We build automated guided vehicles and small electric pallet trucks for warehouses.
We need a complete drive wheel unit, with motor, gearing and parking brake, that bolts under the vehicle's swivel.

1. Carry 450 kg on one wheel, 210 mm across, without marking pale floors.
2. Run from 48 V at 1,000 W. Give 83 Nm at the wheel continuously, 166 Nm for a few seconds, and at least 1 m/s.
3. Work with our three-phase controller: 25 A per phase, 50 A for seconds, three 5 V rotor-position inputs, an over-temperature input and a 48 V brake output.
4. Fit our swivel. The mounting face is 245 mm above the floor, with a seat for a 30206 taper roller bearing (62 mm outside) and four M8 threads on a 61 mm square. The swivel axis passes through the middle of the tread.
5. Stay within 150 mm of that axis all round, because the unit turns under the chassis.
6. With the power off, hold by itself against a push of 1,400 N at the tread.
7. Last 8,000 running hours at half the rated torque, at 5 to 40 °C, in dust and on mopped floors.
8. Let a mechanic change a worn tyre on the vehicle without opening the gears.
9. Weigh no more than 20 kg, so that one person can fit it.
10. Cost us no more than 450 euros at 1,500 units a year.

The maker is a machine shop with a small foundry. It cannot grind gear teeth and has no balancing machine.

---

**Where the motor can go**

The wheel carries 450 × 9.81 = 4,415 N. At 105 mm radius, 83 Nm is a pull of 790 N. A 1,000 W motor at 3,000 rpm gives 3.18 Nm, so with 90% efficiency I need a ratio of about 29. For 1 m/s the wheel must turn at 91 rpm, which caps the ratio at 33.

The mounting face leaves 35 mm above the tyre, so no motor stands upright there. A motor beside the gear case fails too. The case ends 74 mm from the tread's middle, and 93 mm of motor housing beyond it reaches 167 mm before any brake is fitted, against 150 allowed. A direct-drive hub motor with a 120 mm air gap and a 60 mm stack would need 61 kPa of shear in the gap; the geared motor I choose works at 12.

So the motor lies on the wheel's own axis. It stands out on one side, its shaft passes through the wheel, and gears and brake sit on the other side. The ends come to 125 and 130 mm from the tread's middle. The brake's outer corner sweeps √(129² + 42²) = 136 mm.

Motor and wheel share an axis, so I take the gearing out to a countershaft and back. Both stages therefore have the same 64 mm between centres. The first is 18 to 82 teeth, module 1.25, with a 12.4° helix to make up the distance. The second is a 12-tooth pinion in a 76-tooth internal ring, module 2. Together they give 28.9 to 1. Two planetary stages would do the same with about ten gears instead of four, and the cost aim rules them out.

**One wall carries the vehicle**

A fork with a leg on each side of the wheel would halve the bending, but its second leg would trap the tyre. I hold the wheel from the gear side only. One ductile iron casting forms the head over the tyre, the wall and the gear case. With its draft, the head's lip passes about 6 mm above the tyre.

The load's line lies about 57 mm from the middle of the section that wall and case sides form, so the wall bends under 4,415 × 0.057 = 250 Nm. The weakest place is beside the countershaft, where the cover screws enter the case. Counting only the 7 mm wall and the strips of case left beside the screws, I get roughly 120 MPa. Ductile iron yields at 250 MPa or more, which leaves a factor of two for shocks at floor joints; a cast aluminium wall of this size would have less in hand, above all in fatigue. Sand casting suits 1,500 a year, and a core hollows the head from below to save mass.

From the wall the load goes into a fixed hollow axle, the carrier, which is also the motor's front housing. Two thin ball bearings, 120 × 150 × 16, run on it either side of the tread's middle. The motor shaft passes inside and carries none of the vehicle. The carrier is a gravity die casting in A356, and the rim is turned from 6061 tube. In iron the rim alone would add about 1.7 kg, most of my margin under 20 kg.

The hub between rim and bearings is ductile iron, although only 4 mm thick there. The bearings' outer rings turn under the load and must stay tight. An aluminium hub would lose the 0.03 mm fit after some 18 K of warming; iron grows with the rings.

**A pinion held from one side**

The wheel pinion would like a bearing at each end. The inner one would sit in the carrier, 64 mm off the axis and outside the 60 mm radius of the wheel bearings' seat, so the wheel could not be slid on. The pinion therefore overhangs. At rated torque its teeth see 14.5 Nm / 12 mm = 1.2 kN, and the lever of 44 to 26.7 mm puts about 2 kN on the nearer bearing. I put a needle bearing there, in the bracket's wall, and a 6001 ball bearing in the cover.

Tilt is the price. I crown the pinion by 0.02 mm a flank. In each casting the countershaft's seat and the cover's dowel holes are finished in one set-up, within 0.022 mm. The teeth are hobbed or broached and stay as hardened, since the shop cannot grind them. The pinions and the helical gear are case-hardened 16MnCr5. The ring is 42CrMo4, induction-hardened on its teeth only, which moves it less. What movement remains goes into 0.4 mm of play in the rim, while two dowels locate the ring on the hub.

**Motor, brake and leads**

I buy the stator, 120 mm across with a 40 mm stack, and its eight-pole rotor. The barrel is an extruded aluminium tube, turned inside and out. The stator is shrunk in by 0.09 mm, a fit that is gone near 86 °C, so a 4 mm pin through barrel and yoke takes the peak reaction of 6.4 Nm / 60 mm = 107 N. Three Hall sensors stand in a moulded holder that sets their height and angle. A thermal switch sits in the winding. The rotor has to be balanced outside the shop.

The brake is cheapest where the torque is least, on the motor shaft. A bought spring brake of 6 Nm there holds 6 × 28.9 = 173 Nm at the wheel. It sits outside the gear cover, where it can be reached and stays free of grease.

Motor leads leave through the end cap, and the brake's lead climbs past the cover. All rise beside the head and turn with it, so none crosses the turning wheel; the vehicle must give them slack for the swivel. Lip seals keep grease out of motor and brake, an axial seal closes the gap between ring gear and bracket, and O-rings seal the motor's spigots and tie bolts.

**Getting it together, and the tyre off**

The motor is built and run first: rotor into carrier, then stator and barrel, then cap, with three tie bolts from the cap into the carrier. The wheel is built on its hub, slid onto the carrier and held by a snap ring. The bracket follows with its countershaft, and the free rotor turns as the helical teeth slide into mesh. Five M8 screws fix it. Grease, gasket, cover and brake come last.

For a tyre change, twelve M6 screws come out from the motor side and three jacking screws push the rim off the hub. Its 158 mm bore passes over the 130 mm motor. Hub, bearings and ring gear stay behind. The rim's 0.05 mm fit on the iron hub fades near 50 °C, so the screws must hold alone: 12 × 10 kN × 0.15 = 18 kN of grip, against 6.5 kN from wheel load and a brake stop together.

**Verdicts**

- 450 kg: to be tested. The bracket has a factor of two against yielding, not yet proven in fatigue; the polyurethane tyre's heating and flattening are not proven.
- No floor marks: to be tested, with a yellow compound free of carbon black.
- 48 V, 1,000 W: not shown for continuous running. The motor is rated for it, but a frameless motor's rating depends on its cooling. Whether this closed housing sheds the heat at 40 °C must be worked out from the motor maker's losses, then measured, before release.
- 83 and 166 Nm: to be tested. They depend on the gears reaching 90% efficiency, and the 83 also on the winding staying below the 130 °C at which its switch opens.
- 1 m/s: met, 1.14 at 3,000 rpm.
- Controller: to be tested. I estimate 22 A per phase at rated torque.
- Swivel interface: met, 105 + 140 = 245 mm with a new, unloaded tyre; the 62 mm seat and four M8 threads on a 61 mm square are centred over the tread.
- 150 mm sweep: met, 136.
- Holding 1,400 N: met by the brake, 173 / 0.105 = 1,650 N. The tyre needs a grip of 1,400 / 4,415 = 0.32 for it, which is to be tested on a wet floor.
- 8,000 hours: not met as drawn. I estimate 9,000 for the needle bearing at half torque, but far fewer at constant full torque. The shaft tilts in it by an estimated 1.6 mrad, beyond the 0.5 that bearing makers allow, so the 9,000 can't be counted on. This is the unit's weakest point. Before release, a bearing that accepts this tilt, lasts 8,000 hours and clears the wheel seal must take its place; the model still has the needle bearing.
- Dust, damp and 5 to 40 °C: to be tested.
- Tyre change: not met within the 150 mm that the brief gives. It needs about 200 mm free from the tread's middle on the motor side, as the rim must pass the whole motor. Can your chassis be open that far on one side, with the unit swivelled towards it? The release waits for your answer. The motor leads must first be undone at the controller and bent aside. The ring gear then rests on its dowels alone and must not be pulled.
- 20 kg: to be weighed. I estimate 18.
- 450 euros: not costed. Castings, gears and bought parts must be priced at 1,500 a year before release. Four gears without ground teeth, one casting for head, wall and case, and a bought motor and brake serve it.

Two more trade-offs remain. The pinion's crown must really be cut, because a straight tooth would carry its load on one end. And the axial wheel seal is a special size.

design.py (build123d, millimetres) builds the pieces and their assembly, and ends with product, the parts list, where each made piece names the folder of its shop programs. Its other words: bodies: what moves as one, the first standing still; joins: how the copies of a body hold; joints: a tree, each at 0 in the pose drawn; after: joints that move first; stops: copies that meet at the end of a range; couples: gears, screws, belts and cables; rolls: how it runs on the floor; springs: their two ends; cables: drawn only; order: each copy with the way it comes from, and how far; show: about six seconds of the product at work; stands: false if it is held, hung or bolted down; mounted: what a wall, door or bench holds; along: threaded on before the wire is fixed; part_of: the larger machine; in_place: wound, tied or threaded where it sits; carries: the load of its use; yearly: how many are made in a year; spec: the ratings, loads, sizes and flows of such a product; drives: what moves each axis; tools: tool points with their payload; tolerances: datums, sizes and fits that matter, by piece. Part 1 of 3:

FILE: design.py
"""AGV drive wheel, size 210: a 48 V 1000 W brushless motor, a 28.9 : 1 two-stage gear and a spring brake.

Pieces on the axle have their origin on it, under the middle of the tread: z runs along the axle towards
the brake, y is up. A "station" is such a z. Turned profiles are lists of (diameter, station, chamfer).
"""
import math
from collections import namedtuple

from build123d import *


Tap = namedtuple("Tap", "d pitch depth drilled")
Gear = namedtuple("Gear", "module teeth helix shift backlash start end topped crown", defaults=(0, 0))
Bearing = namedtuple("Bearing", "bore outside width")
Keyway = namedtuple("Keyway", "width depth length middle")

# Fits, on the diameter: a bearing's inner ring, steel in steel, and large rings fitted hot; then plays
TIGHT, PRESS, SHRINK = 0.01, 0.03, 0.09
SLIP, LOOSE, EASY = 0.02, 0.05, 0.1
# Clearance holes and spot faces, by the screw's size
CLEARANCE, SPOT_FACE = {3: 3.2, 4: 4.5, 5: 5.5, 6: 6.6, 8: 9}, {4: 8, 5: 11, 6: 12, 8: 16}

# Wheel
TYRE_D, TYRE_WIDTH, TYRE_EDGE = 210, 75, 4
AXLE_HEIGHT, TREAD = TYRE_D / 2, TYRE_WIDTH / 2
RIM_D, RIM_MOUTH_D = 186, 174
WHEEL_HUB_D, WHEEL_HUB_FROM, WHEEL_LIP_D, WHEEL_FLANGE_AT = 158, -25, 143, 17
WHEEL_BEARING_GRIP, RIM_GRIP = 0.03, 0.05  # the middle of N7 in the hub, and the rim on the hub; together they take 0.03 of the bearings' C3 play
HUB_RELIEF_D, HUB_RELIEF_AT = 160, 22  # 2.5 clear of the pinion's end; wheel and countershaft float 0.9 at most
RING_D, RING_TO = 184, 46.5
RING_SPIGOT_D, RING_FROM, RING_TEETH_TO, RING_RECESS_D = 180, 24, 44, 172
RING_PLAY = 0.4  # in the rim, for what hardening moves the ring; the dowels locate it
RING_SCREW_R, RING_SCREWS, RING_SCREW_SEAT, RING_COUNTERBORE = 85, 12, -30, 11
RING_TAP = Tap(6, 1, 13.5, 16.5)
RING_DOWEL_R, RING_DOWEL_ANGLES = 84.5, (45, 225)  # each behind a tooth, midway between its roots and the spigot
RING_DOWEL_D, RING_DOWEL_GRIP_D = 4, 3.99  # ISO 2338; they locate the ring, and the screws' grip carries the torque
RING_DOWEL_SLOT = (4.6, RING_DOWEL_D + SLIP)  # in the hub, for the second dowel, along the line between the two
JACK_ANGLES, JACK_TAP = (15, 135, 255), Tap(6, 1, 14, 17)  # screws in these threads push the rim off the hub
WHEEL_BEARING, WHEEL_BEARING_AT, SPACER_WIDTH = Bearing(120, 150, 16), -22, 8  # 61824
SNAP_AT = WHEEL_BEARING_AT + 2 * WHEEL_BEARING.width + SPACER_WIDTH
SNAP_THICK, SNAP_WIDE, CARRIER_GROOVE_D, WHEEL_GROOVE_D = 2.5, 4, 117, 153  # snap rings SW 120 and SB 150
SEAL_BORE, SEAL_D, SEAL_LIP_D = 158, 162, 168
SEAL_SEAT_D = SEAL_BORE + SHRINK

# Gears: 18 : 82 helical, then 12 : 76 internal
CENTRES = 64
HELIX = math.degrees(math.acos(1.25 * (18 + 82) / 2 / CENTRES))
MOTOR_PINION = Gear(1.25, 18, HELIX, 0, 0.06, 58.2, 73.7)
HELICAL_GEAR = Gear(1.25, 82, -HELIX, 0, 0.08, 59.2, 73.2)
WHEEL_PINION = Gear(2, 12, 0, 0.5, 0.06, 24.5, 44.5, topped=0.2, crown=0.02)  # tip lands of 0.8; crowned for 3 mrad of tilt
RING_TEETH = Gear(2, 76, 0, WHEEL_PINION.shift, -0.16, RING_FROM, RING_TEETH_TO)
RING_TIP_D = 150.4  # tips shortened to clear the pinion's root
RING_ROOT_BLEND = 0.3 * RING_TEETH.module
TOOTH_CHAMFER = 0.8  # on the ends that slide into mesh
GEAR_BORE, GEAR_HUB_D, GEAR_RIM_D, GEAR_WEB, GEAR_WEB_CORNER = 17, 32, 90, 6, 2
GEAR_HOLE_D, GEAR_HOLE_R, GEAR_HOLES = 16, 30.5, 6
GEAR_KEY = Keyway(5, 3, 12, (HELICAL_GEAR.start + HELICAL_GEAR.end) / 2)  # DIN 6885
NEEDLE_BEARING, NEEDLE_AT = Bearing(20, 26, 12), 45.8  # HK 2012
NEEDLE_SEAT_D = NEEDLE_BEARING.outside - PRESS  # the middle of R6
NEEDLE_PLAY = 0.03  # of the cup as pressed in; more would let the overhung pinion tilt
COUNTER_BEARING, COUNTER_BEARING_AT = Bearing(12, 28, 8), 74.5  # 6001

# Bracket
DRAFT, DIE_DRAFT = 1.1, 2
DISC_R, DISC_FROM, PARTING, DISC_TO, THROAT = 90, 50.5, 53.5, 57.5, 8
HEAD_TOP, HEAD_HALF, HEAD_END, HEAD_CORNER, HEAD_SKIRT = 140, 58, -44, 14, 91
HEAD_ARCH = 109  # 4 over the tyre
PAD_R, SHOULDER, WALL_TO, WALL_FOOT = 68, 128.5, 68.5, 68
FLANK = 90 - math.degrees(math.atan2(HEAD_HALF, HEAD_TOP) + math.acos(DISC_R / math.hypot(HEAD_HALF, HEAD_TOP)))
SWIVEL_D, SWIVEL_CHAMFER = 62, 1  # H7 seat of a 30206 taper roller bearing
SWIVEL_DEPTH, SWIVEL_THROUGH_D = 17, 54
VAULT_TOP, VAULT_WIDTH, VAULT_LENGTH, VAULT_AT = 118, 112, 76, 3  # cored out under the head
MOUNT_PITCH, MOUNT_TAP = 61, Tap(8, 1.25, 14, 17.5)
CASE_LOW_R, CASE_HIGH_R, CASE_TOP, CASE_TO = 64, 70, 128, 74
CASE_WALL = 14
RIB_ANGLES, RIB_R, RIB_THICK, RIB_TO = (-35, -90, -145), 81, 6, 71
ROOT_BLEND, WALL_BLEND = 2, 3
PAD_AT, CARRIER_PAD_R, SEAL_RIB_AT, SEAL_RIB_BORE, NEEDLE_BOSS_R, THRUST_AT = 49, 60.5, 45.5, 148, 17, 58
PILOT_D, PILOT_TO = 50, 57  # it enters 3 before the clocking pin
CARRIER_SCREW_R, CARRIER_SCREW_ANGLES, CARRIER_SCREW_SEAT = 40, (20, -35, -90, -145, 160), 56
CARRIER_TAP = Tap(8, 1.25, 20, 24)
DOWEL_D, DOWEL_LENGTH, DOWEL_DEPTH, DOWEL_DRILLED = 6, 14, 7.5, 8.5  # ISO 2338
DOWEL_GRIP_D = 5.98  # P7, where a dowel stays
CLOCK_ANGLE, CLOCK_LENGTH, CLOCK_SLOT, CLOCK_SLOT_DEPTH = -7.5, 12, (8, DOWEL_D + SLIP), 6  # one pin, ISO 2338, in a radial slot
IN_LINE = 0.022  # position zone of the countershaft's seats and the cover's dowel holes, which each casting gets in one set-up
GREASE_WAY_D, GREASE_WAY_R, GREASE_WAY_ANGLES = 7, 67, (55, 125)

# Gear cover
GASKET_THICK, GASKET_SHUT, GASKET_HOLE = 0.5, 0.4, 6.4
COVER_FROM, COVER_TO, COVER_SEAT = CASE_TO + GASKET_SHUT, 83, 82.5
CROWN_R, CROWN_TO, BRAKE_SEAT_D, BRAKE_AT = 52, 86, 88, 87.5
LOW_SCREW_R, LOW_SCREW_ANGLES, HIGH_SCREW_R, HIGH_SCREW_ANGLES = 56, (0, -60, -120, 180), 62, (-4, 58, 122, 184)
COVER_TAP, LOCK_WASHER = Tap(6, 1, 12, 15), 1.6
COVER_DOWEL_R, COVER_DOWEL_ANGLES, DOWEL_PAD = 62.5, (20, 160), 15
COVER_DOWEL_SLOT = (7, DOWEL_D + SLIP)  # for the second dowel, along the line between the two
COVER_TOP, PRY_WIDTH, PRY_DEPTH, PRY_REACH, PRY_CORNER = CASE_TOP + 1, 8, 3.5, 3, 2
RELIEF_R, RELIEF_WIDTH, RELIEF_TO = 35, 24, 81
NIPPLE_R, NIPPLE_SEAT, NIPPLE_SPOT, NIPPLE_TAP = 43, 85, 10, Tap(6, 1, 9, 10.5)  # DIN 71412 A, M6
NIPPLE_BOSS_AT = 78.5
COVER_SEAL, COVER_SEAL_AT = Bearing(15, 26, 7), 77  # DIN 3760
BRAKE_SCREW_R, BRAKE_SCREW_ANGLES, BRAKE_TAP = 36, (30, 150, 270), Tap(4, 0.7, 8.5, 10.5)

# Motor
BARREL_D, BARREL_FROM = 130, -97
BARREL_TO, BARREL_STEP_D = -32, 117
SPIGOT_D, SPIGOT_LENGTH, SPIGOT_BORE, O_GROOVE_D, O_GROOVE_WIDTH, O_CORD = 125, 6, 105, 122.6, 2, 1.5
TIE_R, TIE_ANGLES, TIE_SEAT, TIE_WASHER, TIE_LOCK = 57.5, (0, 120, 240), -102, 1, 1.2
TIE_SEAL_D, TIE_SEAL_DEPTH = 6.6, 1.3  # squeezes a 5 x 1 O-ring on the bolt's shank by 20%
TIE_GROOVE_R, TIE_TAP = 3.2, Tap(5, 0.8, 11.2, 13.6)
PLATE_FROM, CAP_D, CAP_END, SCALLOP_R, SCALLOP_AT = -102.5, 106, -125, 12, 63.5
CAP_BORE, CAP_FLOOR, CAP_HUB_D, CAP_HUB_TO = 97, -120.5, 50, -104
STATOR_D, STATOR_BORE, STATOR_FROM, STATOR_TO = 120, 66, -83, -43
STATOR_PIN_D, STATOR_PIN_LENGTH, STATOR_PIN_ANGLE, STATOR_PIN_R = 4, 10, 140, 54.8  # ISO 2338, through barrel and yoke under the label
STATOR_MIDDLE, STATOR_PIN_GRIP_D = (STATOR_FROM + STATOR_TO) / 2, STATOR_PIN_D - 0.02
SLOTS, SLOT_D, TOOTH_WIDTH, END_WINDING = 12, 102, 9, 11
WINDING_FROM, THERMAL_R, THERMAL_LEAN = STATOR_FROM - END_WINDING, 42.25, math.degrees(math.atan(3 / 12.5))
ROTOR_D, ROTOR_BORE, ROTOR_FROM, POLES, MAGNET_THICK = 65, 18, -87, 8, 3
MAGNET_ARC, MAGNET_EDGE = 38, 1.5
ROTOR_KEY = Keyway(6, 3.5, 28, (ROTOR_FROM + STATOR_TO) / 2)  # DIN 6885
REAR_BEARING, REAR_BEARING_AT, WAVE_ROOM = Bearing(17, 40, 12), -117.5, 2  # 6203
FRONT_BEARING, FRONT_BEARING_AT = Bearing(20, 42, 12), 16  # 6004
FRONT_SHOULDER_D = 36  # the outer ring bears on it from both sides
RETAINER_D, RETAINER_THICK, RETAINER_GAP, RETAINER_TAP = 68, 6, 0.1, Tap(4, 0.7, 8, 9)
RETAINER_SCREW_R, RETAINER_SCREW_ANGLES, RETAINER_SCREW_SEAT = 29.5, (20, -90, 160), 44.5  # through three of the carrier's ribs
MOTOR_SEAL, MOTOR_SEAL_AT = Bearing(30, 40, 7), 31  # DIN 3760; its free lip, 29, clears the pinion's tips by 1.7 a side
CARRIER_WALL_AT, CARRIER_HUB_D, CARRIER_HUB_AT, CARRIER_RIB_AT = 38, 53, 18, 20
POCKET_R, POCKET_AT = 19, 22  # room for the wheel pinion
LABEL_WIDTH, LABEL_LENGTH, LABEL_AT, LABEL_ANGLE = 36, 50, -65.5, 128

# Hall board and leads
BOARD_AT, BOARD_THICK, BOARD_RADII, BOARD_ANGLES = -105, 1.6, (27.5, 46.5), (165, 270)
BOARD_TOP = BOARD_AT + BOARD_THICK
POST_R, POST_ANGLES, POST_D, POST_TAP = 42.5, (195, 255), 9, Tap(3, 0.5, 7.5, 9.5)
HALL_R, HALL_ANGLES, HALL_HEIGHT = 31, (195, 225, 255), 15  # 120 electrical degrees apart
HALL_THICK, HALL_WIDE, HALL_TALL, HALL_PITCH = 1.6, 4.1, 3, 1.27  # TO-92S
HOLDER_RADII, HOLDER_ANGLES, HOLDER_THICK, TOWER, LEAD_WAY = (28, 47), (-38, 38), 2, (4.6, 7), (1.3, 3.5)
SOCKET_R, SOCKET_DEPTH, SOCKET_HEIGHT, PLUG_FROM, PLUG_LENGTH = 37, 7.6, 4.8, 2, 6.9  # JST PH, its mouth at the board's end
GROMMET_ANGLE, GROMMET_AT, GROMMET_HOLE = 75, -107.5, 7
SLEEVE_X, SLEEVE_AT, SLEEVE_D, SLEEVE_SEAT, SLEEVE_STEP, SLEEVE_TOP = 38, -109.3, 12.5, 42.5, 70, 89
SLEEVE_LEAN, SLEEVE_RIBS, SLEEVE_RIB_PITCH, SLEEVE_RIB_R = 4, 3, 4, 1.2
SLEEVE_FROM, SLEEVE_HOLE_FROM = 30, 12
PHASE_D, SIGNAL_D, BRAKE_LEAD_D, LEAD_SPREAD = 4.2, 3.8, 5, 3.1
# Where each lead leaves the unit: (x, y, station), and its direction there
LEAD_ENDS = {"U": ((38, 107, -116), (0, 1, -0.5)), "V": ((41.5, 106, -107), (0, 1, 0)), "W": ((34.5, 108, -104.5), (0, 1, 0)),
             "thermal": ((38, 107, -90), (0, 1, 0.5)), "Hall": ((21, 111, -115.5), (0, 1, 0.15)), "brake": ((81, 105, 72), (0.4, 0.4, -1))}

# Brake
BRAKE_D, BRAKE_TO, BAND_TO = 84, 129, 108
PLATE_D, PLATE_THICK, LINING_D, DISC_THICK, ARMATURE_THICK, AIR_GAP = 81, 3, 62, 7, 5, 0.2
BRAKE_DISC_AT = BRAKE_AT + PLATE_THICK
ARMATURE_AT = BRAKE_DISC_AT + DISC_THICK
MAGNET_AT = ARMATURE_AT + ARMATURE_THICK + AIR_GAP
COIL_BORE, COIL_D, COIL_DEPTH, BRAKE_SCREW_SEAT = 40, 60, 19, BRAKE_TO - 3
SPRING_ANGLES, SPRING_D, SPRING_POCKET = (0, 75, 120, 195, 240, 315), 6, 14
HUB_BORE, HUB_FLATS, HUB_FROM, HUB_TO = 12, 20, 89, 101
HUB_KEY = Keyway(4, 2.5, 10, (HUB_FROM + HUB_TO) / 2)  # DIN 6885
BRAKE_LEAD_AT, BRAKE_LEAD_ANGLE = 111.6, 50


def polar(radius, angle, up=0):
    return radius * math.cos(math.radians(angle)), up + radius * math.sin(math.radians(angle))


def lean(depth, angle=DIE_DRAFT):
    """What draft adds to a diameter over that depth."""
    return round(2 * depth * math.tan(math.radians(angle)), 1)


def pitch_d(gear):
    return gear.module * gear.teeth / math.cos(math.radians(gear.helix))


def tip_d(gear):
    return pitch_d(gear) + 2 * gear.module * (gear.shift + 1) - 2 * gear.topped


def root_d(gear):
    return pitch_d(gear) + 2 * gear.module * (gear.shift - 1.25)


def twist(gear, length):
    return math.degrees(2 * length * math.tan(math.radians(gear.helix)) / pitch_d(gear))


COVER_SCREWS = [polar(LOW_SCREW_R, a) for a in LOW_SCREW_ANGLES] + [polar(HIGH_SCREW_R, a, CENTRES) for a in HIGH_SCREW_ANGLES]
COVER_DOWELS = [polar(COVER_DOWEL_R, a, CENTRES) for a in COVER_DOWEL_ANGLES]
CARRIER_SCREWS = [polar(CARRIER_SCREW_R, a) for a in CARRIER_SCREW_ANGLES]
CLOCK_PIN = polar(CARRIER_SCREW_R, CLOCK_ANGLE)
RETAINER_SCREWS = [polar(RETAINER_SCREW_R, a) for a in RETAINER_SCREW_ANGLES]
GREASE_WAYS = [polar(GREASE_WAY_R, a) for a in GREASE_WAY_ANGLES]
MOUNT_HOLES = [(i * MOUNT_PITCH / 2, j * MOUNT_PITCH / 2) for i, j in ((1, 1), (-1, 1), (-1, -1), (1, -1))]
RING_HOLES = [polar(RING_SCREW_R, k * 360 / RING_SCREWS) for k in range(RING_SCREWS)]
RING_DOWELS = [polar(RING_DOWEL_R, a) for a in RING_DOWEL_ANGLES]
JACK_HOLES = [polar(RING_SCREW_R, a) for a in JACK_ANGLES]
GEAR_HOLE_PLACES = [polar(GEAR_HOLE_R, 30 + k * 360 / GEAR_HOLES) for k in range(GEAR_HOLES)]
TIE_BOLTS = [polar(TIE_R, a) for a in TIE_ANGLES]
BRAKE_SCREWS = [polar(BRAKE_SCREW_R, a) for a in BRAKE_SCREW_ANGLES]
BRAKE_SPRINGS = [polar(BRAKE_SCREW_R, a) for a in SPRING_ANGLES]
POSTS = [polar(POST_R, a) for a in POST_ANGLES]
NIPPLE = (0, CENTRES + NIPPLE_R)
SLEEVE = Location(Plane((SLEEVE_X, SLEEVE_SEAT, SLEEVE_AT), x_dir=(-1, 0, 0), z_dir=(0, *polar(1, SLEEVE_LEAN)))) * Pos(0, 0, -SLEEVE_SEAT)
SOCKET = Rot(0, 0, BOARD_ANGLES[0]) * Location((SOCKET_R, SOCKET_DEPTH, BOARD_TOP), (0, 0, -90))
LEADS = {"U": (0, -LEAD_SPREAD), "V": (-LEAD_SPREAD, 0), "W": (LEAD_SPREAD, 0), "thermal": (0, LEAD_SPREAD + 0.4)}
UP = (Align.CENTER, Align.CENTER, Align.MIN)
DOWN = (Align.CENTER, Align.CENTER, Align.MAX)


# ---------------------------------------------------------------- sketches and features that recur

def chamfered(profile):
    """The profile's points as (radius, station), with each chamfer worked out."""
    spots, points = [Vector(p[0] / 2, p[1]) for p in profile], []
    for k, (spot, given) in enumerate(zip(spots, profile)):
        sides = (spots[k - 1], spots[(k + 1) % len(spots)])
        points += [spot + (side - spot).normalized() * given[2] for side in sides] if len(given) > 2 else [spot]
    return [(p.X, p.Y) for p in points]


def half_section(profile):
    with BuildSketch(Plane.XZ) as section:
        with BuildLine():
            Polyline(chamfered(profile), close=True)
        make_face()
    return section.sketch


def turned(profile):
    with BuildPart() as body:
        revolve(half_section(profile), Axis.Z)
    return body.part


def tube(bore, outside, start, end, edge=None):
    """Profile of a plain ring, with its four edges chamfered if edge is given."""
    return [p + ((edge,) if edge else ()) for p in ((bore, start), (outside, start), (outside, end), (bore, end))]


def facing(station, way=1):
    """A plane across the axle that looks towards the brake (1) or the motor (-1)."""
    return Plane((0, 0, station), x_dir=(way, 0, 0), z_dir=(0, 0, way))


def outward(radius, angle, station):
    """A plane that looks away from the axle."""
    return Plane((*polar(radius, angle), station), z_dir=(*polar(1, angle), 0))


def sector(radii, angles):
    with BuildSketch() as outline:
        with BuildLine():
            for radius in radii:
                CenterArc((0, 0), radius, angles[0], angles[1] - angles[0])
            for angle in angles:
                Line(*(polar(radius, angle) for radius in radii))
        make_face()
    return outline.sketch


def mouths(places, station, way=1):
    """Where holes start on the face at that station."""
    return Locations(*(Location((x, y, station), (0, 0 if way > 0 else 180, 0)) for x, y in places))


def blind_hole(d, depth, core, drilled):
    """A countersunk hole that is d across to depth, and drilled on at the core size."""
    point = core / 2 / math.tan(math.radians(70))
    return turned([(0, 0), (d + 1, 0), (d, -0.5), (d, -depth), (core, -depth), (core, -drilled), (0, -drilled - point)])


def tapped_hole(tap):
    return blind_hole(tap.d, tap.depth, round(tap.d - tap.pitch + 0.01, 1), tap.drilled)


def dowel_hole(d=DOWEL_D):
    return blind_hole(d, DOWEL_DEPTH, round(d) - 0.2, DOWEL_DRILLED)


def pin_slot(size, angle, depth):
    """A slot of that length and width, with a lead-in at its mouth."""
    with BuildPart() as slot:
        with BuildSketch():
            SlotOverall(*size, rotation=angle)
        extrude(amount=-depth)
        with BuildSketch():
            SlotOverall(*(side + 1 for side in size), rotation=angle)
        extrude(amount=-0.5, taper=45)
    return slot.part


def keyseat(key, shaft_d):
    with BuildPart() as seat:
        with BuildSketch(Plane((shaft_d / 2 - key.depth, 0, key.middle), x_dir=(0, 0, 1), z_dir=(1, 0, 0))):
            SlotOverall(key.length, key.width)
        extrude(amount=2 * key.depth)
    return seat.part


def hub_keyway(key, bore):
    """How far a hub's keyway reaches from the axis."""
    return bore / 2 + key.width - key.depth + 0.3


def pear(low_r, high_r, station, top=None):
    """The gear case's outline: arcs about axle and countershaft, and their tangents."""
    slope = math.degrees(math.asin((high_r - low_r) / CENTRES))
    (x0, y0), (x1, y1) = polar(low_r, -slope), polar(high_r, -slope, CENTRES)
    with BuildSketch(facing(station)) as outline:
        with BuildLine():
            ThreePointArc((-x0, y0), (0, -low_r), (x0, y0))
            Line((x0, y0), (x1, y1))
            ThreePointArc((x1, y1), (0, CENTRES + high_r), (-x1, y1))
            Line((-x1, y1), (-x0, y0))
        make_face()
        if top:
            with Locations((0, top)):
                Rectangle(2 * high_r, high_r, align=(Align.CENTER, Align.MIN), mode=Mode.SUBTRACT)
            fillet(outline.vertices().group_by(Axis.Y)[-1], 8)
    return outline.sketch


def flank_points(gear, root_r, tip_r, steps=5):
    """One involute flank from root to tip, as (radius, angle from the tooth's middle)."""
    normal = math.radians(20)
    across = math.atan(math.tan(normal) / math.cos(math.radians(gear.helix)))
    base_r = pitch_d(gear) / 2 * math.cos(across)
    half = (math.pi / 2 + 2 * gear.shift * math.tan(normal)) / gear.teeth - gear.backlash / pitch_d(gear) + math.tan(across) - across
    first, last = (math.sqrt(max(r / base_r, 1) ** 2 - 1) for r in (root_r, tip_r))
    rolls = [math.sqrt(first ** 2 + (last ** 2 - first ** 2) * k / steps) for k in range(steps + 1)]
    return [(base_r * math.hypot(1, t), math.degrees(half - t + math.atan(t))) for t in rolls]


def tooth_outline(gear, root_r, tip_r, turn):
    """All the teeth across the gear's first face; one stands at the angle turn."""
    flank, step = flank_points(gear, root_r, tip_r), 360 / gear.teeth
    foot = flank[0][1]
    with BuildLine() as tooth:
        for side in (-1, 1):
            Spline([polar(r, side * a) for r, a in flank])
            if flank[0][0] > root_r + 0.01:
                Line(polar(root_r, side * foot), polar(flank[0][0], side * foot))
        ThreePointArc(*(polar(tip_r, side * flank[-1][1]) for side in (-1, 0, 1)))
        ThreePointArc(*(polar(root_r, a) for a in (foot, step / 2, step - foot)))
    rim = Wire([edge.rotate(Axis.Z, turn + k * step) for k in range(gear.teeth) for edge in tooth.edges()])
    return Face(rim).translate((0, 0, gear.start))


def toothed(gear, turn=0):
    """The solid of an outer gear's teeth; in the middle of the first mesh one stands at the angle turn."""
    width, radii = gear.end - gear.start, (root_d(gear) / 2, tip_d(gear) / 2)
    if gear.helix:
        face = tooth_outline(gear, *radii, turn - twist(gear, GEAR_KEY.middle - gear.start))
        return Solid.extrude_linear_with_rotation(face, (0, 0, gear.start), (0, 0, width), twist(gear, width))
    sections = [gear._replace(start=gear.start + k * width / 2, backlash=gear.backlash + 2 * gear.crown * abs(k - 1)) for k in range(3)]
    return Solid.make_loft([tooth_outline(section, *radii, turn).outer_wire() for section in sections])


def tooth_chamfer(gear, face):
    """What the chamfer takes off the tips at that face."""
    way = 1 if face == gear.start else -1
    return turned([(tip_d(gear) - 2 * TOOTH_CHAMFER - 2, face - way), (tip_d(gear) + 2, face - way), (tip_d(gear) + 2, face + way * (TOOTH_CHAMFER + 1))])


def edges_at(part, station):
    return [e for e in part.edges() if all(abs((e @ t).Z - station) < 0.01 for t in (0, 0.5, 1))]


# ---------------------------------------------------------------- bracket

def flank_x(y):
    """Half the bracket's width at height y: its flanks run from the head's top edge tangent to the disc."""
    return HEAD_HALF + (HEAD_TOP - y) * math.tan(math.radians(FLANK))


def shoulder_room():
    """What is missing round the top pad, whose end is an arc about the swivel axis."""
    with BuildPart() as room:
        with BuildSketch() as profile:
            rise = HEAD_TOP - SHOULDER
            Polygon((PAD_R + 0.1 * rise, SHOULDER), (2 * PAD_R, SHOULDER), (2 * PAD_R, HEAD_TOP + rise), (PAD_R - 0.1 * rise, HEAD_TOP + rise), align=None)
            fillet(profile.vertices().group_by(Axis.Y)[0].sort_by(Axis.X)[0], 6)
        revolve(axis=Axis((0, 0, 0), (0, -1, 0)), revolution_arc=180)
    return room.part


def gusset():
    with BuildPart() as rib:
        with BuildSketch(facing(DISC_TO - 1)):
            with Locations((CASE_LOW_R + 5, 0)):
                Rectangle(2 * (RIB_R - CASE_LOW_R), RIB_THICK + 1)
        extrude(amount=RIB_TO + 2 - DISC_TO, taper=DIE_DRAFT)
        split(bisect_by=Plane((RIB_R, 0, DISC_TO), z_dir=(DISC_TO - RIB_TO, 0, CASE_LOW_R - RIB_R)))
        slope = rib.faces().filter_by(lambda f: f.normal_at().X > 0.3 and f.normal_at().Z > 0.3)[0]
        fillet(slope.edges().sort_by(SortBy.LENGTH)[-2:], 2)
    return rib.part


def bracket_outline(way, top):
    """The disc, and the flanks that rise from it, at the parting."""
    foot_x, foot_y = polar(DISC_R, FLANK)
    with BuildSketch(facing(PARTING, way)) as outline:
        with BuildLine():
            ThreePointArc((-foot_x, foot_y), (0, -DISC_R), (foot_x, foot_y))
            Polyline((foot_x, foot_y), (flank_x(top), top), (-flank_x(top), top), (-foot_x, foot_y))
        make_face()
    return outline.sketch


def bracket_head(stock, top):
    """The wheel's side of the parting: the head, arched over the tyre, and half the disc."""
    rise = HEAD_ARCH - HEAD_SKIRT
    arch_d = flank_x(HEAD_SKIRT) ** 2 / rise + rise
    with BuildPart() as wheel_room:
        revolve(half_section([(0, DISC_FROM), (arch_d, DISC_FROM), (arch_d + lean(DISC_FROM - HEAD_END, DRAFT), HEAD_END - 1), (0, HEAD_END - 1)]), Axis.Z)
        fillet(edges_at(wheel_room, DISC_FROM), THROAT)
    with BuildPart() as head:
        extrude(bracket_outline(-1, top), amount=PARTING - HEAD_END, taper=DRAFT)
        with Locations(Location((0, HEAD_ARCH - arch_d / 2, 0), (0, 0, -90))):
            add(wheel_room.part, mode=Mode.SUBTRACT)
        fillet([e for e in edges_at(head, HEAD_END) if abs(e.center().X) > 1], HEAD_CORNER)
        fillet([e for e in edges_at(head, HEAD_END) if e.geom_type != GeomType.LINE], 2)
        # Pad for the carrier, rib for the wheel seal, boss for the needle bearing
        with BuildSketch(facing(DISC_FROM, -1)):
            Circle(CARRIER_PAD_R)
        extrude(amount=DISC_FROM - PAD_AT + stock, taper=3)
        revolve(half_section([(SEAL_RIB_BORE - 1, DISC_FROM), (SEAL_RIB_BORE, SEAL_RIB_AT - stock), (SEAL_SEAT_D + 2 * stock, SEAL_RIB_AT - stock),
                              (SEAL_SEAT_D + 2.3 * stock, DISC_FROM)]), Axis.Z)
        with BuildSketch(facing(DISC_FROM, -1)):
            with Locations((0, CENTRES)):
                Circle(NEEDLE_BOSS_R)
            Circle(SEAL_SEAT_D / 2 - 1, mode=Mode.INTERSECT)
        extrude(amount=DISC_FROM - SEAL_RIB_AT + stock, taper=DIE_DRAFT)
    return head.part


def bracket_case(stock, top):
    """The cover's side of the parting: half the disc, the thick wall behind the head, the gear case and its gussets."""
    with BuildPart() as base:
        extrude(bracket_outline(1, top), amount=DISC_TO - PARTING, taper=DRAFT)
        fillet([e for e in edges_at(base, DISC_TO) if e.center().Y < HEAD_TOP], 2.5)
        extrude(pear(CASE_LOW_R + 0.3, CASE_HIGH_R + 0.3, DISC_TO, CASE_TOP + 0.3), amount=CASE_TO - DISC_TO, taper=DRAFT)
    with BuildPart() as wall:
        with BuildSketch(facing(PARTING)) as outline:
            side = [(CASE_LOW_R, WALL_FOOT - 16), (flank_x(WALL_FOOT), WALL_FOOT), (flank_x(top), top)]
            Polygon(*side, *((-x, y) for x, y in side[::-1]), align=None)
            fillet(outline.vertices().group_by(Axis.Y)[1], 8)
        extrude(amount=WALL_TO - PARTING, taper=DRAFT)
        fillet([e for e in edges_at(wall, WALL_TO) if abs(e.center().X) > 1], 4)
        add(base.part)
        fillet([e for e in wall.edges(Select.NEW) if e.center().Z > DISC_TO + WALL_BLEND], WALL_BLEND)
    with BuildPart() as case:
        add(base.part)
        fillet([e for e in edges_at(case, DISC_TO) if e.geom_type == GeomType.CIRCLE and CASE_LOW_R < e.radius < CASE_HIGH_R], ROOT_BLEND)
        with Locations(*(Rotation(0, 0, a) for a in RIB_ANGLES)):
            add(gusset())
        fillet(case.edges(Select.NEW), ROOT_BLEND)
        add(wall.part)
        if stock:
            extrude(case.faces().sort_by(Axis.Z)[-1], amount=stock, taper=DRAFT)
        with BuildPart(mode=Mode.PRIVATE) as gear_room:
            extrude(pear(CASE_LOW_R - CASE_WALL, CASE_HIGH_R - CASE_WALL, DISC_TO), amount=2 * CASE_WALL, taper=-DIE_DRAFT)
            fillet(edges_at(gear_room, DISC_TO), 2)
        add(gear_room.part, mode=Mode.SUBTRACT)
        with BuildSketch(facing(DISC_TO)):  # seat of the thrust washer
            with Locations((0, CENTRES)):
                Circle(NEEDLE_BOSS_R + 2)
        extrude(amount=THRUST_AT - DISC_TO + stock, taper=5)
        with mouths([CLOCK_PIN], DISC_TO):  # boss behind the clocking pin
            Cone(DOWEL_D + 1, DOWEL_D, 3.5, align=UP)
    return case.part


def bracket_casting(stock=0, top=HEAD_TOP + 20):
    """The L-shaped body as the sand forms it. Its head runs on up to top, where a core makes the pad."""
    with BuildPart() as casting:
        add(bracket_head(stock, top))
        add(bracket_case(stock, top))
    return casting.part


def cored_head(casting, stock=0):
    """The casting with what the core forms: the top pad on its shoulder, and the vault under the head."""
    with BuildPart() as vault:
        with BuildSketch(Plane((0, VAULT_TOP, VAULT_AT), x_dir=(1, 0, 0), z_dir=(0, -1, 0))):
            RectangleRounded(VAULT_WIDTH, VAULT_LENGTH, 12)
        extrude(amount=VAULT_TOP - HEAD_SKIRT, taper=-DIE_DRAFT)
        fillet(vault.edges().group_by(Axis.Y)[-1], 5)
    with BuildPart() as cored:
        add(casting)
        split(bisect_by=Plane.XZ.offset(-HEAD_TOP - stock))
        add(shoulder_room(), mode=Mode.SUBTRACT)
        fillet([e for e in cored.edges().filter_by(GeomType.LINE) if abs(e.center().Y - SHOULDER) < 0.01 and abs(e.center().X) > HEAD_HALF], 3)
        add(vault.part, mode=Mode.SUBTRACT)
    return cored.part


def make_bracket():
    with BuildPart() as bracket:
        add(cored_head(bracket_casting()))
        # Mounting face
        top = Plane((0, HEAD_TOP, 0), x_dir=(1, 0, 0), z_dir=(0, 1, 0))
        with Locations(top):
            add(turned([(0, 0), (SWIVEL_D + 2 * SWIVEL_CHAMFER, 0), (SWIVEL_D, -SWIVEL_CHAMFER), (SWIVEL_D, -SWIVEL_DEPTH), (SWIVEL_THROUGH_D, -SWIVEL_DEPTH),
                        (SWIVEL_THROUGH_D, HEAD_SKIRT - HEAD_TOP), (0, HEAD_SKIRT - HEAD_TOP)]), mode=Mode.SUBTRACT)
            with Locations(*MOUNT_HOLES):
                add(tapped_hole(MOUNT_TAP), mode=Mode.SUBTRACT)
        # Cover face
        with mouths(COVER_SCREWS, CASE_TO):
            add(tapped_hole(COVER_TAP), mode=Mode.SUBTRACT)
        with mouths(COVER_DOWELS, CASE_TO):
            add(dowel_hole(DOWEL_GRIP_D), mode=Mode.SUBTRACT)
        # Through the wall
        with mouths([(0, 0)], PAD_AT, -1):
            add(turned([(0, 0), (PILOT_D + 1, 0), (PILOT_D, -0.5), (PILOT_D, -CASE_WALL), (0, -CASE_WALL)]), mode=Mode.SUBTRACT)
        with mouths([(0, CENTRES)], SEAL_RIB_AT, -1):
            add(turned([(0, 0), (NEEDLE_SEAT_D + 1, 0), (NEEDLE_SEAT_D, -0.5), (NEEDLE_SEAT_D, -CASE_WALL), (0, -CASE_WALL)]), mode=Mode.SUBTRACT)
        with mouths([CLOCK_PIN], PAD_AT, -1):
            add(dowel_hole(DOWEL_GRIP_D), mode=Mode.SUBTRACT)
        with mouths(CARRIER_SCREWS, DISC_TO):
            CounterBoreHole(CLEARANCE[8] / 2, SPOT_FACE[8] / 2, DISC_TO - CARRIER_SCREW_SEAT, CASE_WALL)
        with mouths(GREASE_WAYS, DISC_TO):
            Cylinder(GREASE_WAY_D / 2, CASE_WALL, align=DOWN, mode=Mode.SUBTRACT)
        chamfer([e for e in edges_at(bracket, SEAL_RIB_AT) if e.geom_type == GeomType.CIRCLE and abs(2 * e.radius - SEAL_SEAT_D) < 0.01], 0.5)
    return bracket.part


# ---------------------------------------------------------------- gear cover and gasket

def cover_casting(stock=0):
    """The cover as cast, parted at its joint face."""
    with BuildPart() as casting:
        extrude(pear(CASE_LOW_R + 0.6, CASE_HIGH_R + 0.6, COVER_FROM - stock, COVER_TOP), amount=COVER_TO - COVER_FROM + stock, taper=DIE_DRAFT)
        fillet(edges_at(casting, COVER_TO), 2.5)
        extrude(pear(BRAKE_SEAT_D / 2 - 2, CROWN_R, COVER_TO), amount=CROWN_TO - COVER_TO, taper=10)
        fillet(edges_at(casting, CROWN_TO) + casting.faces().filter_by(Axis.Z).sort_by(Axis.Z)[-2].inner_wires()[0].edges(), 1.5)
        revolve(half_section([(0, COVER_TO), (BRAKE_SEAT_D + 0.5, COVER_TO), (BRAKE_SEAT_D - 0.2 * stock, BRAKE_AT + stock), (0, BRAKE_AT + stock)]), Axis.Z)
        with BuildPart(mode=Mode.PRIVATE) as pad:
            with BuildSketch(facing(COVER_TO - 3)):
                with Locations((CASE_HIGH_R + 0.2, 0)):
                    RectangleRounded(CASE_HIGH_R - CROWN_R + 5, DOWEL_PAD + 1.5, 3, align=(Align.MAX, Align.CENTER))
            extrude(amount=BRAKE_AT - COVER_TO + 3, taper=5)
            fillet(edges_at(pad, BRAKE_AT), 1.5)
        with Locations(*(Location((0, CENTRES, 0), (0, 0, a)) for a in COVER_DOWEL_ANGLES)):
            add(pad.part)
        with BuildPart(mode=Mode.PRIVATE) as relief:  # grease room round the bearing's boss
            with BuildSketch(facing(COVER_FROM - stock)):
                SlotArc(Edge.make_three_point_arc(*(polar(RELIEF_R, a, CENTRES) for a in (-10, 90, 190))), RELIEF_WIDTH + 0.2 * stock)
            extrude(amount=RELIEF_TO - COVER_FROM + stock, taper=5)
            fillet(edges_at(relief, RELIEF_TO), 2)
        add(relief.part, mode=Mode.SUBTRACT)
        with mouths([NIPPLE], RELIEF_TO + 1, -1):  # boss for the nipple's thread
            Cone(NIPPLE_TAP.d + 0.5, NIPPLE_TAP.d, RELIEF_TO + 1 - NIPPLE_BOSS_AT, align=UP)
    return casting.part


COUNTER_FLOOR, COUNTER_RELIEF_D, SHAFT_WAY_D = COUNTER_BEARING_AT + COUNTER_BEARING.width + 0.1, 22, 18
COUNTER_SEAT = [(0, COVER_FROM), (COUNTER_BEARING.outside + 1, COVER_FROM), (COUNTER_BEARING.outside, COVER_FROM + 0.5), (COUNTER_BEARING.outside, COUNTER_FLOOR),
                (COUNTER_RELIEF_D, COUNTER_FLOOR), (COUNTER_RELIEF_D, COUNTER_FLOOR + 0.4), (0, COUNTER_FLOOR + 0.4)]
SEAL_SEAT = [(0, COVER_FROM), (COVER_SEAL.outside + 2, COVER_FROM), (COVER_SEAL.outside, COVER_FROM + 1), (COVER_SEAL.outside, COVER_SEAL_AT + COVER_SEAL.width),
             (SHAFT_WAY_D, COVER_SEAL_AT + COVER_SEAL.width), (SHAFT_WAY_D, BRAKE_AT), (0, BRAKE_AT)]


def make_cover():
    with BuildPart() as cover:
        add(cover_casting())
        add(turned(SEAL_SEAT), mode=Mode.SUBTRACT)
        with Locations((0, CENTRES, 0)):
            add(turned(COUNTER_SEAT), mode=Mode.SUBTRACT)
        with mouths(COVER_DOWELS[1:], COVER_FROM, -1):
            add(pin_slot(COVER_DOWEL_SLOT, 0, DOWEL_DEPTH), mode=Mode.SUBTRACT)
        with mouths(COVER_DOWELS, COVER_FROM, -1):
            add(dowel_hole(), mode=Mode.SUBTRACT)
        with mouths(COVER_SCREWS, COVER_TO):
            CounterBoreHole(CLEARANCE[6] / 2, SPOT_FACE[6] / 2, COVER_TO - COVER_SEAT)
        with mouths(BRAKE_SCREWS, BRAKE_AT):
            add(tapped_hole(BRAKE_TAP), mode=Mode.SUBTRACT)
        with mouths([NIPPLE], CROWN_TO):
            CounterBoreHole(NIPPLE_TAP.d / 2, NIPPLE_SPOT / 2, CROWN_TO - NIPPLE_SEAT)
        with BuildSketch(facing(COVER_FROM)):  # pry notch
            with Locations((0, COVER_TOP)):
                RectangleRounded(PRY_WIDTH, 2 * PRY_REACH, PRY_CORNER)
        extrude(amount=PRY_DEPTH, mode=Mode.SUBTRACT)
    return cover.part


def make_gasket():
    with BuildPart() as gasket:
        extrude(pear(CASE_LOW_R - 0.2, CASE_HIGH_R - 0.2, 0, CASE_TOP - 0.2), amount=GASKET_THICK)
        extrude(pear(CASE_LOW_R - CASE_WALL - 0.5, CASE_HIGH_R - CASE_WALL - 0.5, 0), amount=GASKET_THICK, mode=Mode.SUBTRACT)
        with Locations(*COVER_SCREWS, *COVER_DOWELS):
            Hole(GASKET_HOLE / 2)
    return gasket.part


# ---------------------------------------------------------------- motor housing

def spigot(face, way):
    """A spigot with its O-ring groove, from the shoulder at face to its end."""
    d, groove = SPIGOT_D - LOOSE, (SPIGOT_LENGTH - O_GROOVE_WIDTH) / 2
    steps = [(d, 0), (d, groove), (O_GROOVE_D, groove), (O_GROOVE_D, groove + O_GROOVE_WIDTH), (d, groove + O_GROOVE_WIDTH)]
    return [(size, face + way * along) for size, along in steps] + [(d, face + way * SPIGOT_LENGTH, 0.5)]


CARRIER_FROM = BARREL_TO - SPIGOT_LENGTH
CARRIER_SEAT_D = WHEEL_BEARING.bore - LOOSE
CARRIER_OUTSIDE = [*spigot(BARREL_TO, -1)[::-1], (BARREL_D, BARREL_TO, 0.3), (BARREL_D, WHEEL_BEARING_AT - 2, 0.5), (127, WHEEL_BEARING_AT - 2), (127, WHEEL_BEARING_AT),
                   (CARRIER_SEAT_D, WHEEL_BEARING_AT), (CARRIER_SEAT_D, SNAP_AT), (CARRIER_GROOVE_D, SNAP_AT), (CARRIER_GROOVE_D, SNAP_AT + SNAP_THICK + 0.1),
                   (CARRIER_SEAT_D, SNAP_AT + SNAP_THICK + 0.1), (CARRIER_SEAT_D, RING_FROM), (119, RING_FROM + 2), (119, PAD_AT, 1),
                   (PILOT_D - SLIP, PAD_AT), (PILOT_D - SLIP, PILOT_TO, 1)]
FRONT_BEARING_TO, SEAL_WAY_D = FRONT_BEARING_AT + FRONT_BEARING.width, MOTOR_SEAL.outside + 1
CARRIER_BEARING_SEAT = [(FRONT_BEARING.outside, CARRIER_HUB_AT, 0.7), (FRONT_BEARING.outside, FRONT_BEARING_TO), (FRONT_SHOULDER_D, FRONT_BEARING_TO)]
CARRIER_SEAL_SEAT = [(FRONT_SHOULDER_D, MOTOR_SEAL_AT), (MOTOR_SEAL.outside, MOTOR_SEAL_AT), (MOTOR_SEAL.outside, MOTOR_SEAL_AT + MOTOR_SEAL.width + 0.5),
                     (SEAL_WAY_D, MOTOR_SEAL_AT + MOTOR_SEAL.width + 2.5), (SEAL_WAY_D, PILOT_TO, 0.7)]


def carrier_room(stock=0):
    """The hollow that the die's core leaves: round the bearing hub, five ribs and the back of the pinion's pocket."""
    start = CARRIER_FROM - stock
    with BuildPart() as room:
        revolve(half_section([(0, start), (SPIGOT_BORE + lean(stock), start), (SPIGOT_BORE - lean(CARRIER_WALL_AT - CARRIER_FROM), CARRIER_WALL_AT),
                              (CARRIER_HUB_D + lean(CARRIER_WALL_AT - CARRIER_HUB_AT), CARRIER_WALL_AT), (CARRIER_HUB_D - lean(stock), CARRIER_HUB_AT - stock), (0, CARRIER_HUB_AT - stock)]), Axis.Z)
        fillet(edges_at(room, CARRIER_WALL_AT), 3)
        with BuildPart(mode=Mode.PRIVATE) as rib:
            with BuildSketch(facing(CARRIER_WALL_AT + 1, -1)):
                with Locations((-CARRIER_SCREW_R, 0)):
                    Rectangle(CARRIER_SCREW_R - 5, 2 * CARRIER_TAP.d + 1.5)
            extrude(amount=CARRIER_WALL_AT + 1 - CARRIER_RIB_AT, taper=3)
            fillet(edges_at(rib, CARRIER_RIB_AT), 2)
        with Locations(*(Rotation(0, 0, a) for a in CARRIER_SCREW_ANGLES)):
            add(rib.part, mode=Mode.SUBTRACT)
        with BuildSketch(facing(CARRIER_WALL_AT + 1, -1)):
            with Locations((0, CENTRES)):
                Circle(POCKET_R + 8)
        extrude(amount=CARRIER_WALL_AT + 7 - POCKET_AT, taper=3, mode=Mode.SUBTRACT)
    return room.part


def pinion_pocket():
    with BuildPart() as pocket:
        with Locations((0, CENTRES, 0)):
            add(turned([(0, POCKET_AT), (2 * POCKET_R - 2, POCKET_AT), (2 * POCKET_R - 2 + lean(PILOT_TO + 4 - POCKET_AT), PILOT_TO + 4), (0, PILOT_TO + 4)]))
        fillet(edges_at(pocket, POCKET_AT), 1.5)
    return pocket.part

def make_carrier():
    """The motor's front housing and the wheel's fixed axle in one"""
    with BuildPart() as carrier:
        revolve(half_section([(0, CARRIER_FROM), *CARRIER_OUTSIDE, (0, PILOT_TO)]), Axis.Z)
        add(carrier_room(), mode=Mode.SUBTRACT)
        add(pinion_pocket(), mode=Mode.SUBTRACT)
        revolve(half_section([(0, CARRIER_HUB_AT - 1), (CARRIER_HUB_D - 4, CARRIER_HUB_AT), *CARRIER_BEARING_SEAT, *CARRIER_SEAL_SEAT, (PILOT_D, PILOT_TO), (0, PILOT_TO + 1)]),
                Axis.Z, mode=Mode.SUBTRACT)
        with mouths(CARRIER_SCREWS, PAD_AT):
            add(tapped_hole(CARRIER_TAP), mode=Mode.SUBTRACT)
        with mouths([CLOCK_PIN], PAD_AT):
            add(pin_slot(CLOCK_SLOT, CLOCK_ANGLE, CLOCK_SLOT_DEPTH), mode=Mode.SUBTRACT)
        with mouths(RETAINER_SCREWS, PAD_AT):
            CounterBoreHole(CLEARANCE[4] / 2, SPOT_FACE[4] / 2, PAD_AT - RETAINER_SCREW_SEAT, PAD_AT - CARRIER_HUB_AT)
        with mouths(TIE_BOLTS, CARRIER_FROM, -1):
            add(tapped_hole(TIE_TAP), mode=Mode.SUBTRACT)
    return carrier.part


RETAINER_TO = CARRIER_HUB_AT - RETAINER_GAP
RETAINER_FROM = RETAINER_TO - RETAINER_THICK
RETAINER_OUTSIDE = [(RETAINER_D, RETAINER_FROM, 0.5), (RETAINER_D, RETAINER_TO, 0.5)]
RETAINER_INSIDE = [(FRONT_SHOULDER_D, RETAINER_FROM), (FRONT_SHOULDER_D, FRONT_BEARING_AT), (FRONT_BEARING.outside + 2 * EASY, FRONT_BEARING_AT),
                   (FRONT_BEARING.outside + 2 * EASY, RETAINER_TO, 0.5)]


def make_retainer():
    """It rides on the front bearing's outer ring as the rotor goes in, and is screwed from the gear side"""
    with BuildPart() as retainer:
        revolve(half_section(RETAINER_OUTSIDE + RETAINER_INSIDE[::-1]), Axis.Z)
        with mouths(RETAINER_SCREWS, RETAINER_TO):
            CounterSinkHole(RETAINER_TAP.d / 2, RETAINER_TAP.d / 2 + 0.5, counter_sink_angle=90)
    return retainer.part


BARREL_OUTSIDE = [(BARREL_D, BARREL_FROM, 0.6), (BARREL_D, BARREL_TO, 0.6)]
BARREL_INSIDE = [(SPIGOT_D, BARREL_FROM, 0.7), (SPIGOT_D, BARREL_FROM + SPIGOT_LENGTH + 0.3), (STATOR_D - SHRINK, BARREL_FROM + SPIGOT_LENGTH + 0.3, 0.7), (STATOR_D - SHRINK, STATOR_TO),
                 (BARREL_STEP_D, STATOR_TO), (BARREL_STEP_D, CARRIER_FROM - 0.3), (SPIGOT_D, CARRIER_FROM - 0.3), (SPIGOT_D, BARREL_TO, 0.7)]


def make_barrel():
    with BuildPart() as barrel:
        revolve(half_section(BARREL_OUTSIDE + BARREL_INSIDE[::-1]), Axis.Z)
        with mouths(TIE_BOLTS, BARREL_TO):  # extruded grooves for the tie bolts
            Hole(TIE_GROOVE_R)
        with Locations(outward(BARREL_D / 2, STATOR_PIN_ANGLE, STATOR_MIDDLE)):
            Hole(STATOR_PIN_GRIP_D / 2, STATOR_PIN_LENGTH)
    return barrel.part


CAP_MOUTH = BARREL_FROM + SPIGOT_LENGTH
WAVE_SEAT = REAR_BEARING_AT - WAVE_ROOM
CAP_SEAT = [(REAR_BEARING.outside, CAP_HUB_TO, 1), (REAR_BEARING.outside, WAVE_SEAT), (30, WAVE_SEAT)]


def cap_casting(stock=0):
    """End plate and cap in one, parted at the plate's joint face."""
    mouth, depth = CAP_MOUTH + stock, CAP_HUB_TO + stock - CAP_FLOOR
    with BuildPart() as casting:
        revolve(half_section([(0, CAP_END), (CAP_D - lean(PLATE_FROM - CAP_END), CAP_END), (CAP_D, PLATE_FROM), (0, PLATE_FROM)]), Axis.Z)
        fillet(edges_at(casting, CAP_END), 2)
        with Locations(*((*polar(SCALLOP_AT, a), CAP_END) for a in TIE_ANGLES)):
            Cone(SCALLOP_R + lean(PLATE_FROM - CAP_END) / 2, SCALLOP_R, PLATE_FROM - CAP_END, align=UP, mode=Mode.SUBTRACT)
        with BuildPart(mode=Mode.PRIVATE) as boss:  # seat of the lead sleeve
            with BuildSketch(facing(PLATE_FROM, -1)):
                with Locations((1 - SLEEVE_X, SLEEVE_SEAT - 13)):
                    RectangleRounded(SLEEVE_D + 11, 26.6, 3)
            extrude(amount=2 * (PLATE_FROM - SLEEVE_AT) + 4, taper=DIE_DRAFT)
            fillet(boss.faces().sort_by(Axis.Z)[0].edges(), 2)
        add(boss.part)
        with BuildPart(mode=Mode.PRIVATE) as plate:
            revolve(half_section([(0, PLATE_FROM), (BARREL_D - lean(BARREL_FROM - PLATE_FROM), PLATE_FROM), (BARREL_D + lean(stock), BARREL_FROM + stock),
                                  (SPIGOT_D + 2 * stock, BARREL_FROM + stock), (SPIGOT_D + 1.7 * stock, mouth), (0, mouth)]), Axis.Z)
            fillet(edges_at(plate, PLATE_FROM), 2)
        add(plate.part)
        with BuildPart(mode=Mode.PRIVATE) as room:
            revolve(half_section([(0, mouth), (SPIGOT_BORE + lean(stock), mouth), (SPIGOT_BORE - lean(SPIGOT_LENGTH), BARREL_FROM), (CAP_BORE, BARREL_FROM - 3),
                                  (CAP_BORE - lean(BARREL_FROM - 3 - CAP_FLOOR), CAP_FLOOR), (CAP_HUB_D + lean(CAP_HUB_TO - CAP_FLOOR), CAP_FLOOR), (CAP_HUB_D - lean(stock), CAP_FLOOR + depth),
                                  (30 + lean(depth, 5), CAP_FLOOR + depth), (29.8, CAP_FLOOR), (0, CAP_FLOOR)]), Axis.Z)
            fillet([e for e in edges_at(room, CAP_FLOOR) if e.geom_type == GeomType.CIRCLE and e.radius > CAP_HUB_D / 2], 2)
            with BuildSketch(facing(CAP_FLOOR - 1)):
                with Locations(*(Rotation(0, 0, a) for a in POST_ANGLES)):
                    with Locations((POST_R + 1.5, 0)):
                        SlotCenterToCenter(3, POST_D + 1)
            extrude(amount=BOARD_AT + stock - CAP_FLOOR + 1, taper=DIE_DRAFT, mode=Mode.SUBTRACT)
        add(room.part, mode=Mode.SUBTRACT)
    return casting.part


def make_end_cap():
    with BuildPart() as cap:
        add(cap_casting())
        revolve(half_section([*spigot(BARREL_FROM, 1), (SPIGOT_D - 4, CAP_MOUTH), (SPIGOT_D - 4, CAP_MOUTH + 1), (BARREL_D + 1, CAP_MOUTH + 1), (BARREL_D + 1, BARREL_FROM)]),
                Axis.Z, mode=Mode.SUBTRACT)
        revolve(half_section([(0, CAP_HUB_TO + 1), (CAP_HUB_D - 4, CAP_HUB_TO + 1), (CAP_HUB_D - 4, CAP_HUB_TO), *CAP_SEAT, (0, WAVE_SEAT)]), Axis.Z, mode=Mode.SUBTRACT)
        with mouths(TIE_BOLTS, PLATE_FROM, -1):
            CounterBoreHole(CLEARANCE[5] / 2, SPOT_FACE[5] / 2, TIE_SEAT - PLATE_FROM)
        with mouths(TIE_BOLTS, TIE_SEAT, -1):
            Hole(TIE_SEAL_D / 2, TIE_SEAL_DEPTH)
        with mouths(POSTS, BOARD_AT):
            add(tapped_hole(POST_TAP), mode=Mode.SUBTRACT)
        with Locations(SLEEVE):
            with Locations((0, 0, SLEEVE_HOLE_FROM)):
                Cylinder(SLEEVE_D / 2, SLEEVE_SEAT, align=UP, mode=Mode.SUBTRACT)
        with Locations(outward(POST_R, GROMMET_ANGLE, GROMMET_AT)):
            Cylinder(GROMMET_HOLE / 2, CAP_D / 4, align=UP, mode=Mode.SUBTRACT)
    return cap.part


# ---------------------------------------------------------------- shafts and gears

FRONT_CLIP_D, FRONT_CLIP_THICK, HUB_CLIP_D, HUB_CLIP_THICK = 19, 1.2, 11.5, 1  # DIN 471 20 and 12
SHAFT_FROM, SHAFT_TO, CENTRE_DEPTH = REAR_BEARING_AT - 0.5, HUB_TO + 3, 3.5
SHAFT_COLLAR, SHAFT_SHOULDER_D = (FRONT_BEARING_TO, MOTOR_SEAL_AT + MOTOR_SEAL.width + 2), 26
MOTOR_SHAFT = [(REAR_BEARING.bore + TIGHT, SHAFT_FROM, 1), (REAR_BEARING.bore + TIGHT, ROTOR_FROM), (ROTOR_BORE + PRESS, ROTOR_FROM + 2), (ROTOR_BORE + PRESS, STATOR_TO),
               (19.7, STATOR_TO), (19.7, FRONT_BEARING_AT - 6), (FRONT_BEARING.bore + TIGHT, FRONT_BEARING_AT - 5), (FRONT_BEARING.bore + TIGHT, FRONT_BEARING_AT - FRONT_CLIP_THICK - 0.1),
               (FRONT_CLIP_D, FRONT_BEARING_AT - FRONT_CLIP_THICK - 0.1), (FRONT_CLIP_D, FRONT_BEARING_AT), (FRONT_BEARING.bore + TIGHT, FRONT_BEARING_AT),
               (FRONT_BEARING.bore + TIGHT, SHAFT_COLLAR[0]), (SHAFT_SHOULDER_D, SHAFT_COLLAR[0]), (MOTOR_SEAL.bore, MOTOR_SEAL_AT), (MOTOR_SEAL.bore, SHAFT_COLLAR[1], 1.5), (19.5, SHAFT_COLLAR[1]),
               (19.5, MOTOR_PINION.start), (tip_d(MOTOR_PINION), MOTOR_PINION.start), (tip_d(MOTOR_PINION), MOTOR_PINION.end, TOOTH_CHAMFER), (COVER_SEAL.bore, MOTOR_PINION.end),
               (COVER_SEAL.bore, HUB_FROM, 0.7), (HUB_BORE - SLIP, HUB_FROM), (HUB_BORE - SLIP, HUB_TO), (HUB_CLIP_D, HUB_TO), (HUB_CLIP_D, HUB_TO + HUB_CLIP_THICK + 0.1),
               (HUB_BORE - SLIP, HUB_TO + HUB_CLIP_THICK + 0.1), (HUB_BORE - SLIP, SHAFT_TO, 0.5)]
COUNTER_TO = COUNTER_BEARING_AT + COUNTER_BEARING.width - 0.3
NEEDLE_JOURNAL_D = NEEDLE_BEARING.bore  # js5
COUNTERSHAFT = [(tip_d(WHEEL_PINION), WHEEL_PINION.start, TOOTH_CHAMFER), (tip_d(WHEEL_PINION), WHEEL_PINION.end), (NEEDLE_JOURNAL_D, WHEEL_PINION.end),
                (NEEDLE_JOURNAL_D, HELICAL_GEAR.start, 0.4), (GEAR_BORE + PRESS, HELICAL_GEAR.start), (GEAR_BORE + PRESS, COUNTER_BEARING_AT, 0.7),
                (COUNTER_BEARING.bore + TIGHT, COUNTER_BEARING_AT), (COUNTER_BEARING.bore + TIGHT, COUNTER_TO, 0.5)]


def pinion_shaft(profile, gear, turn, leading):
    """A turned shaft with centre holes, and teeth cut in its collar; their leading end is chamfered."""
    start, end = profile[0][1], profile[-1][1]
    with BuildPart() as shaft:
        revolve(half_section([(0, start), *profile, (0, end)]), Axis.Z)
        with Locations((0, 0, gear.start)):
            Cylinder(tip_d(gear), gear.end - gear.start, align=UP, mode=Mode.SUBTRACT)
        add(toothed(gear, turn))
        add(tooth_chamfer(gear, leading), mode=Mode.SUBTRACT)
        with Locations(facing(start), facing(end, -1)):
            Cone(CENTRE_DEPTH * math.tan(math.radians(30)), 0, CENTRE_DEPTH, align=UP, mode=Mode.SUBTRACT)
    return shaft.part


def make_motor_shaft():
    with BuildPart() as shaft:
        add(pinion_shaft(MOTOR_SHAFT, MOTOR_PINION, 90, MOTOR_PINION.end))
        add(keyseat(ROTOR_KEY, ROTOR_BORE), mode=Mode.SUBTRACT)
        add(keyseat(HUB_KEY, HUB_BORE), mode=Mode.SUBTRACT)
    return shaft.part


def make_countershaft():
    with BuildPart() as shaft:
        add(pinion_shaft(COUNTERSHAFT, WHEEL_PINION, 90, WHEEL_PINION.start))
        add(keyseat(GEAR_KEY, GEAR_BORE), mode=Mode.SUBTRACT)
    return shaft.part


GEAR_WEB_FACES = (GEAR_KEY.middle - GEAR_WEB / 2, GEAR_KEY.middle + GEAR_WEB / 2)


def make_helical_gear():
    start, end = HELICAL_GEAR.start, HELICAL_GEAR.end
    with BuildPart() as gear:
        add(toothed(HELICAL_GEAR))
        revolve(half_section([(0, start), (GEAR_BORE + 1, start), (GEAR_BORE, start + 0.5), (GEAR_BORE, end - 0.5), (GEAR_BORE + 1, end), (0, end)]), Axis.Z, mode=Mode.SUBTRACT)
        for face, web in zip((start, end), GEAR_WEB_FACES):
            with BuildPart(mode=Mode.PRIVATE) as recess:
                revolve(half_section(tube(GEAR_HUB_D, GEAR_RIM_D, face, web)), Axis.Z)
                fillet(edges_at(recess, web), GEAR_WEB_CORNER)
            add(recess.part, mode=Mode.SUBTRACT)
        with mouths(GEAR_HOLE_PLACES, end):
            Hole(GEAR_HOLE_D / 2)
        with Locations((0, 0, GEAR_KEY.middle)):
            Box(hub_keyway(GEAR_KEY, GEAR_BORE), GEAR_KEY.width, end - start, align=(Align.MIN, Align.CENTER, Align.CENTER), mode=Mode.SUBTRACT)
    return gear.part


RING_ROOT_R = CENTRES + tip_d(WHEEL_PINION) / 2 + 0.25 * RING_TEETH.module
RING_OUTSIDE = [(RING_SPIGOT_D - RING_PLAY, RING_FROM, 1), (RING_SPIGOT_D - RING_PLAY, TREAD + 0.2), (RING_D, TREAD + 0.2), (RING_D, RING_TO, 0.5)]
RING_INSIDE = [(RING_TIP_D, RING_FROM), (RING_TIP_D, RING_TEETH_TO, TOOTH_CHAMFER), (RING_RECESS_D, RING_TEETH_TO), (RING_RECESS_D, RING_TO, 0.5)]
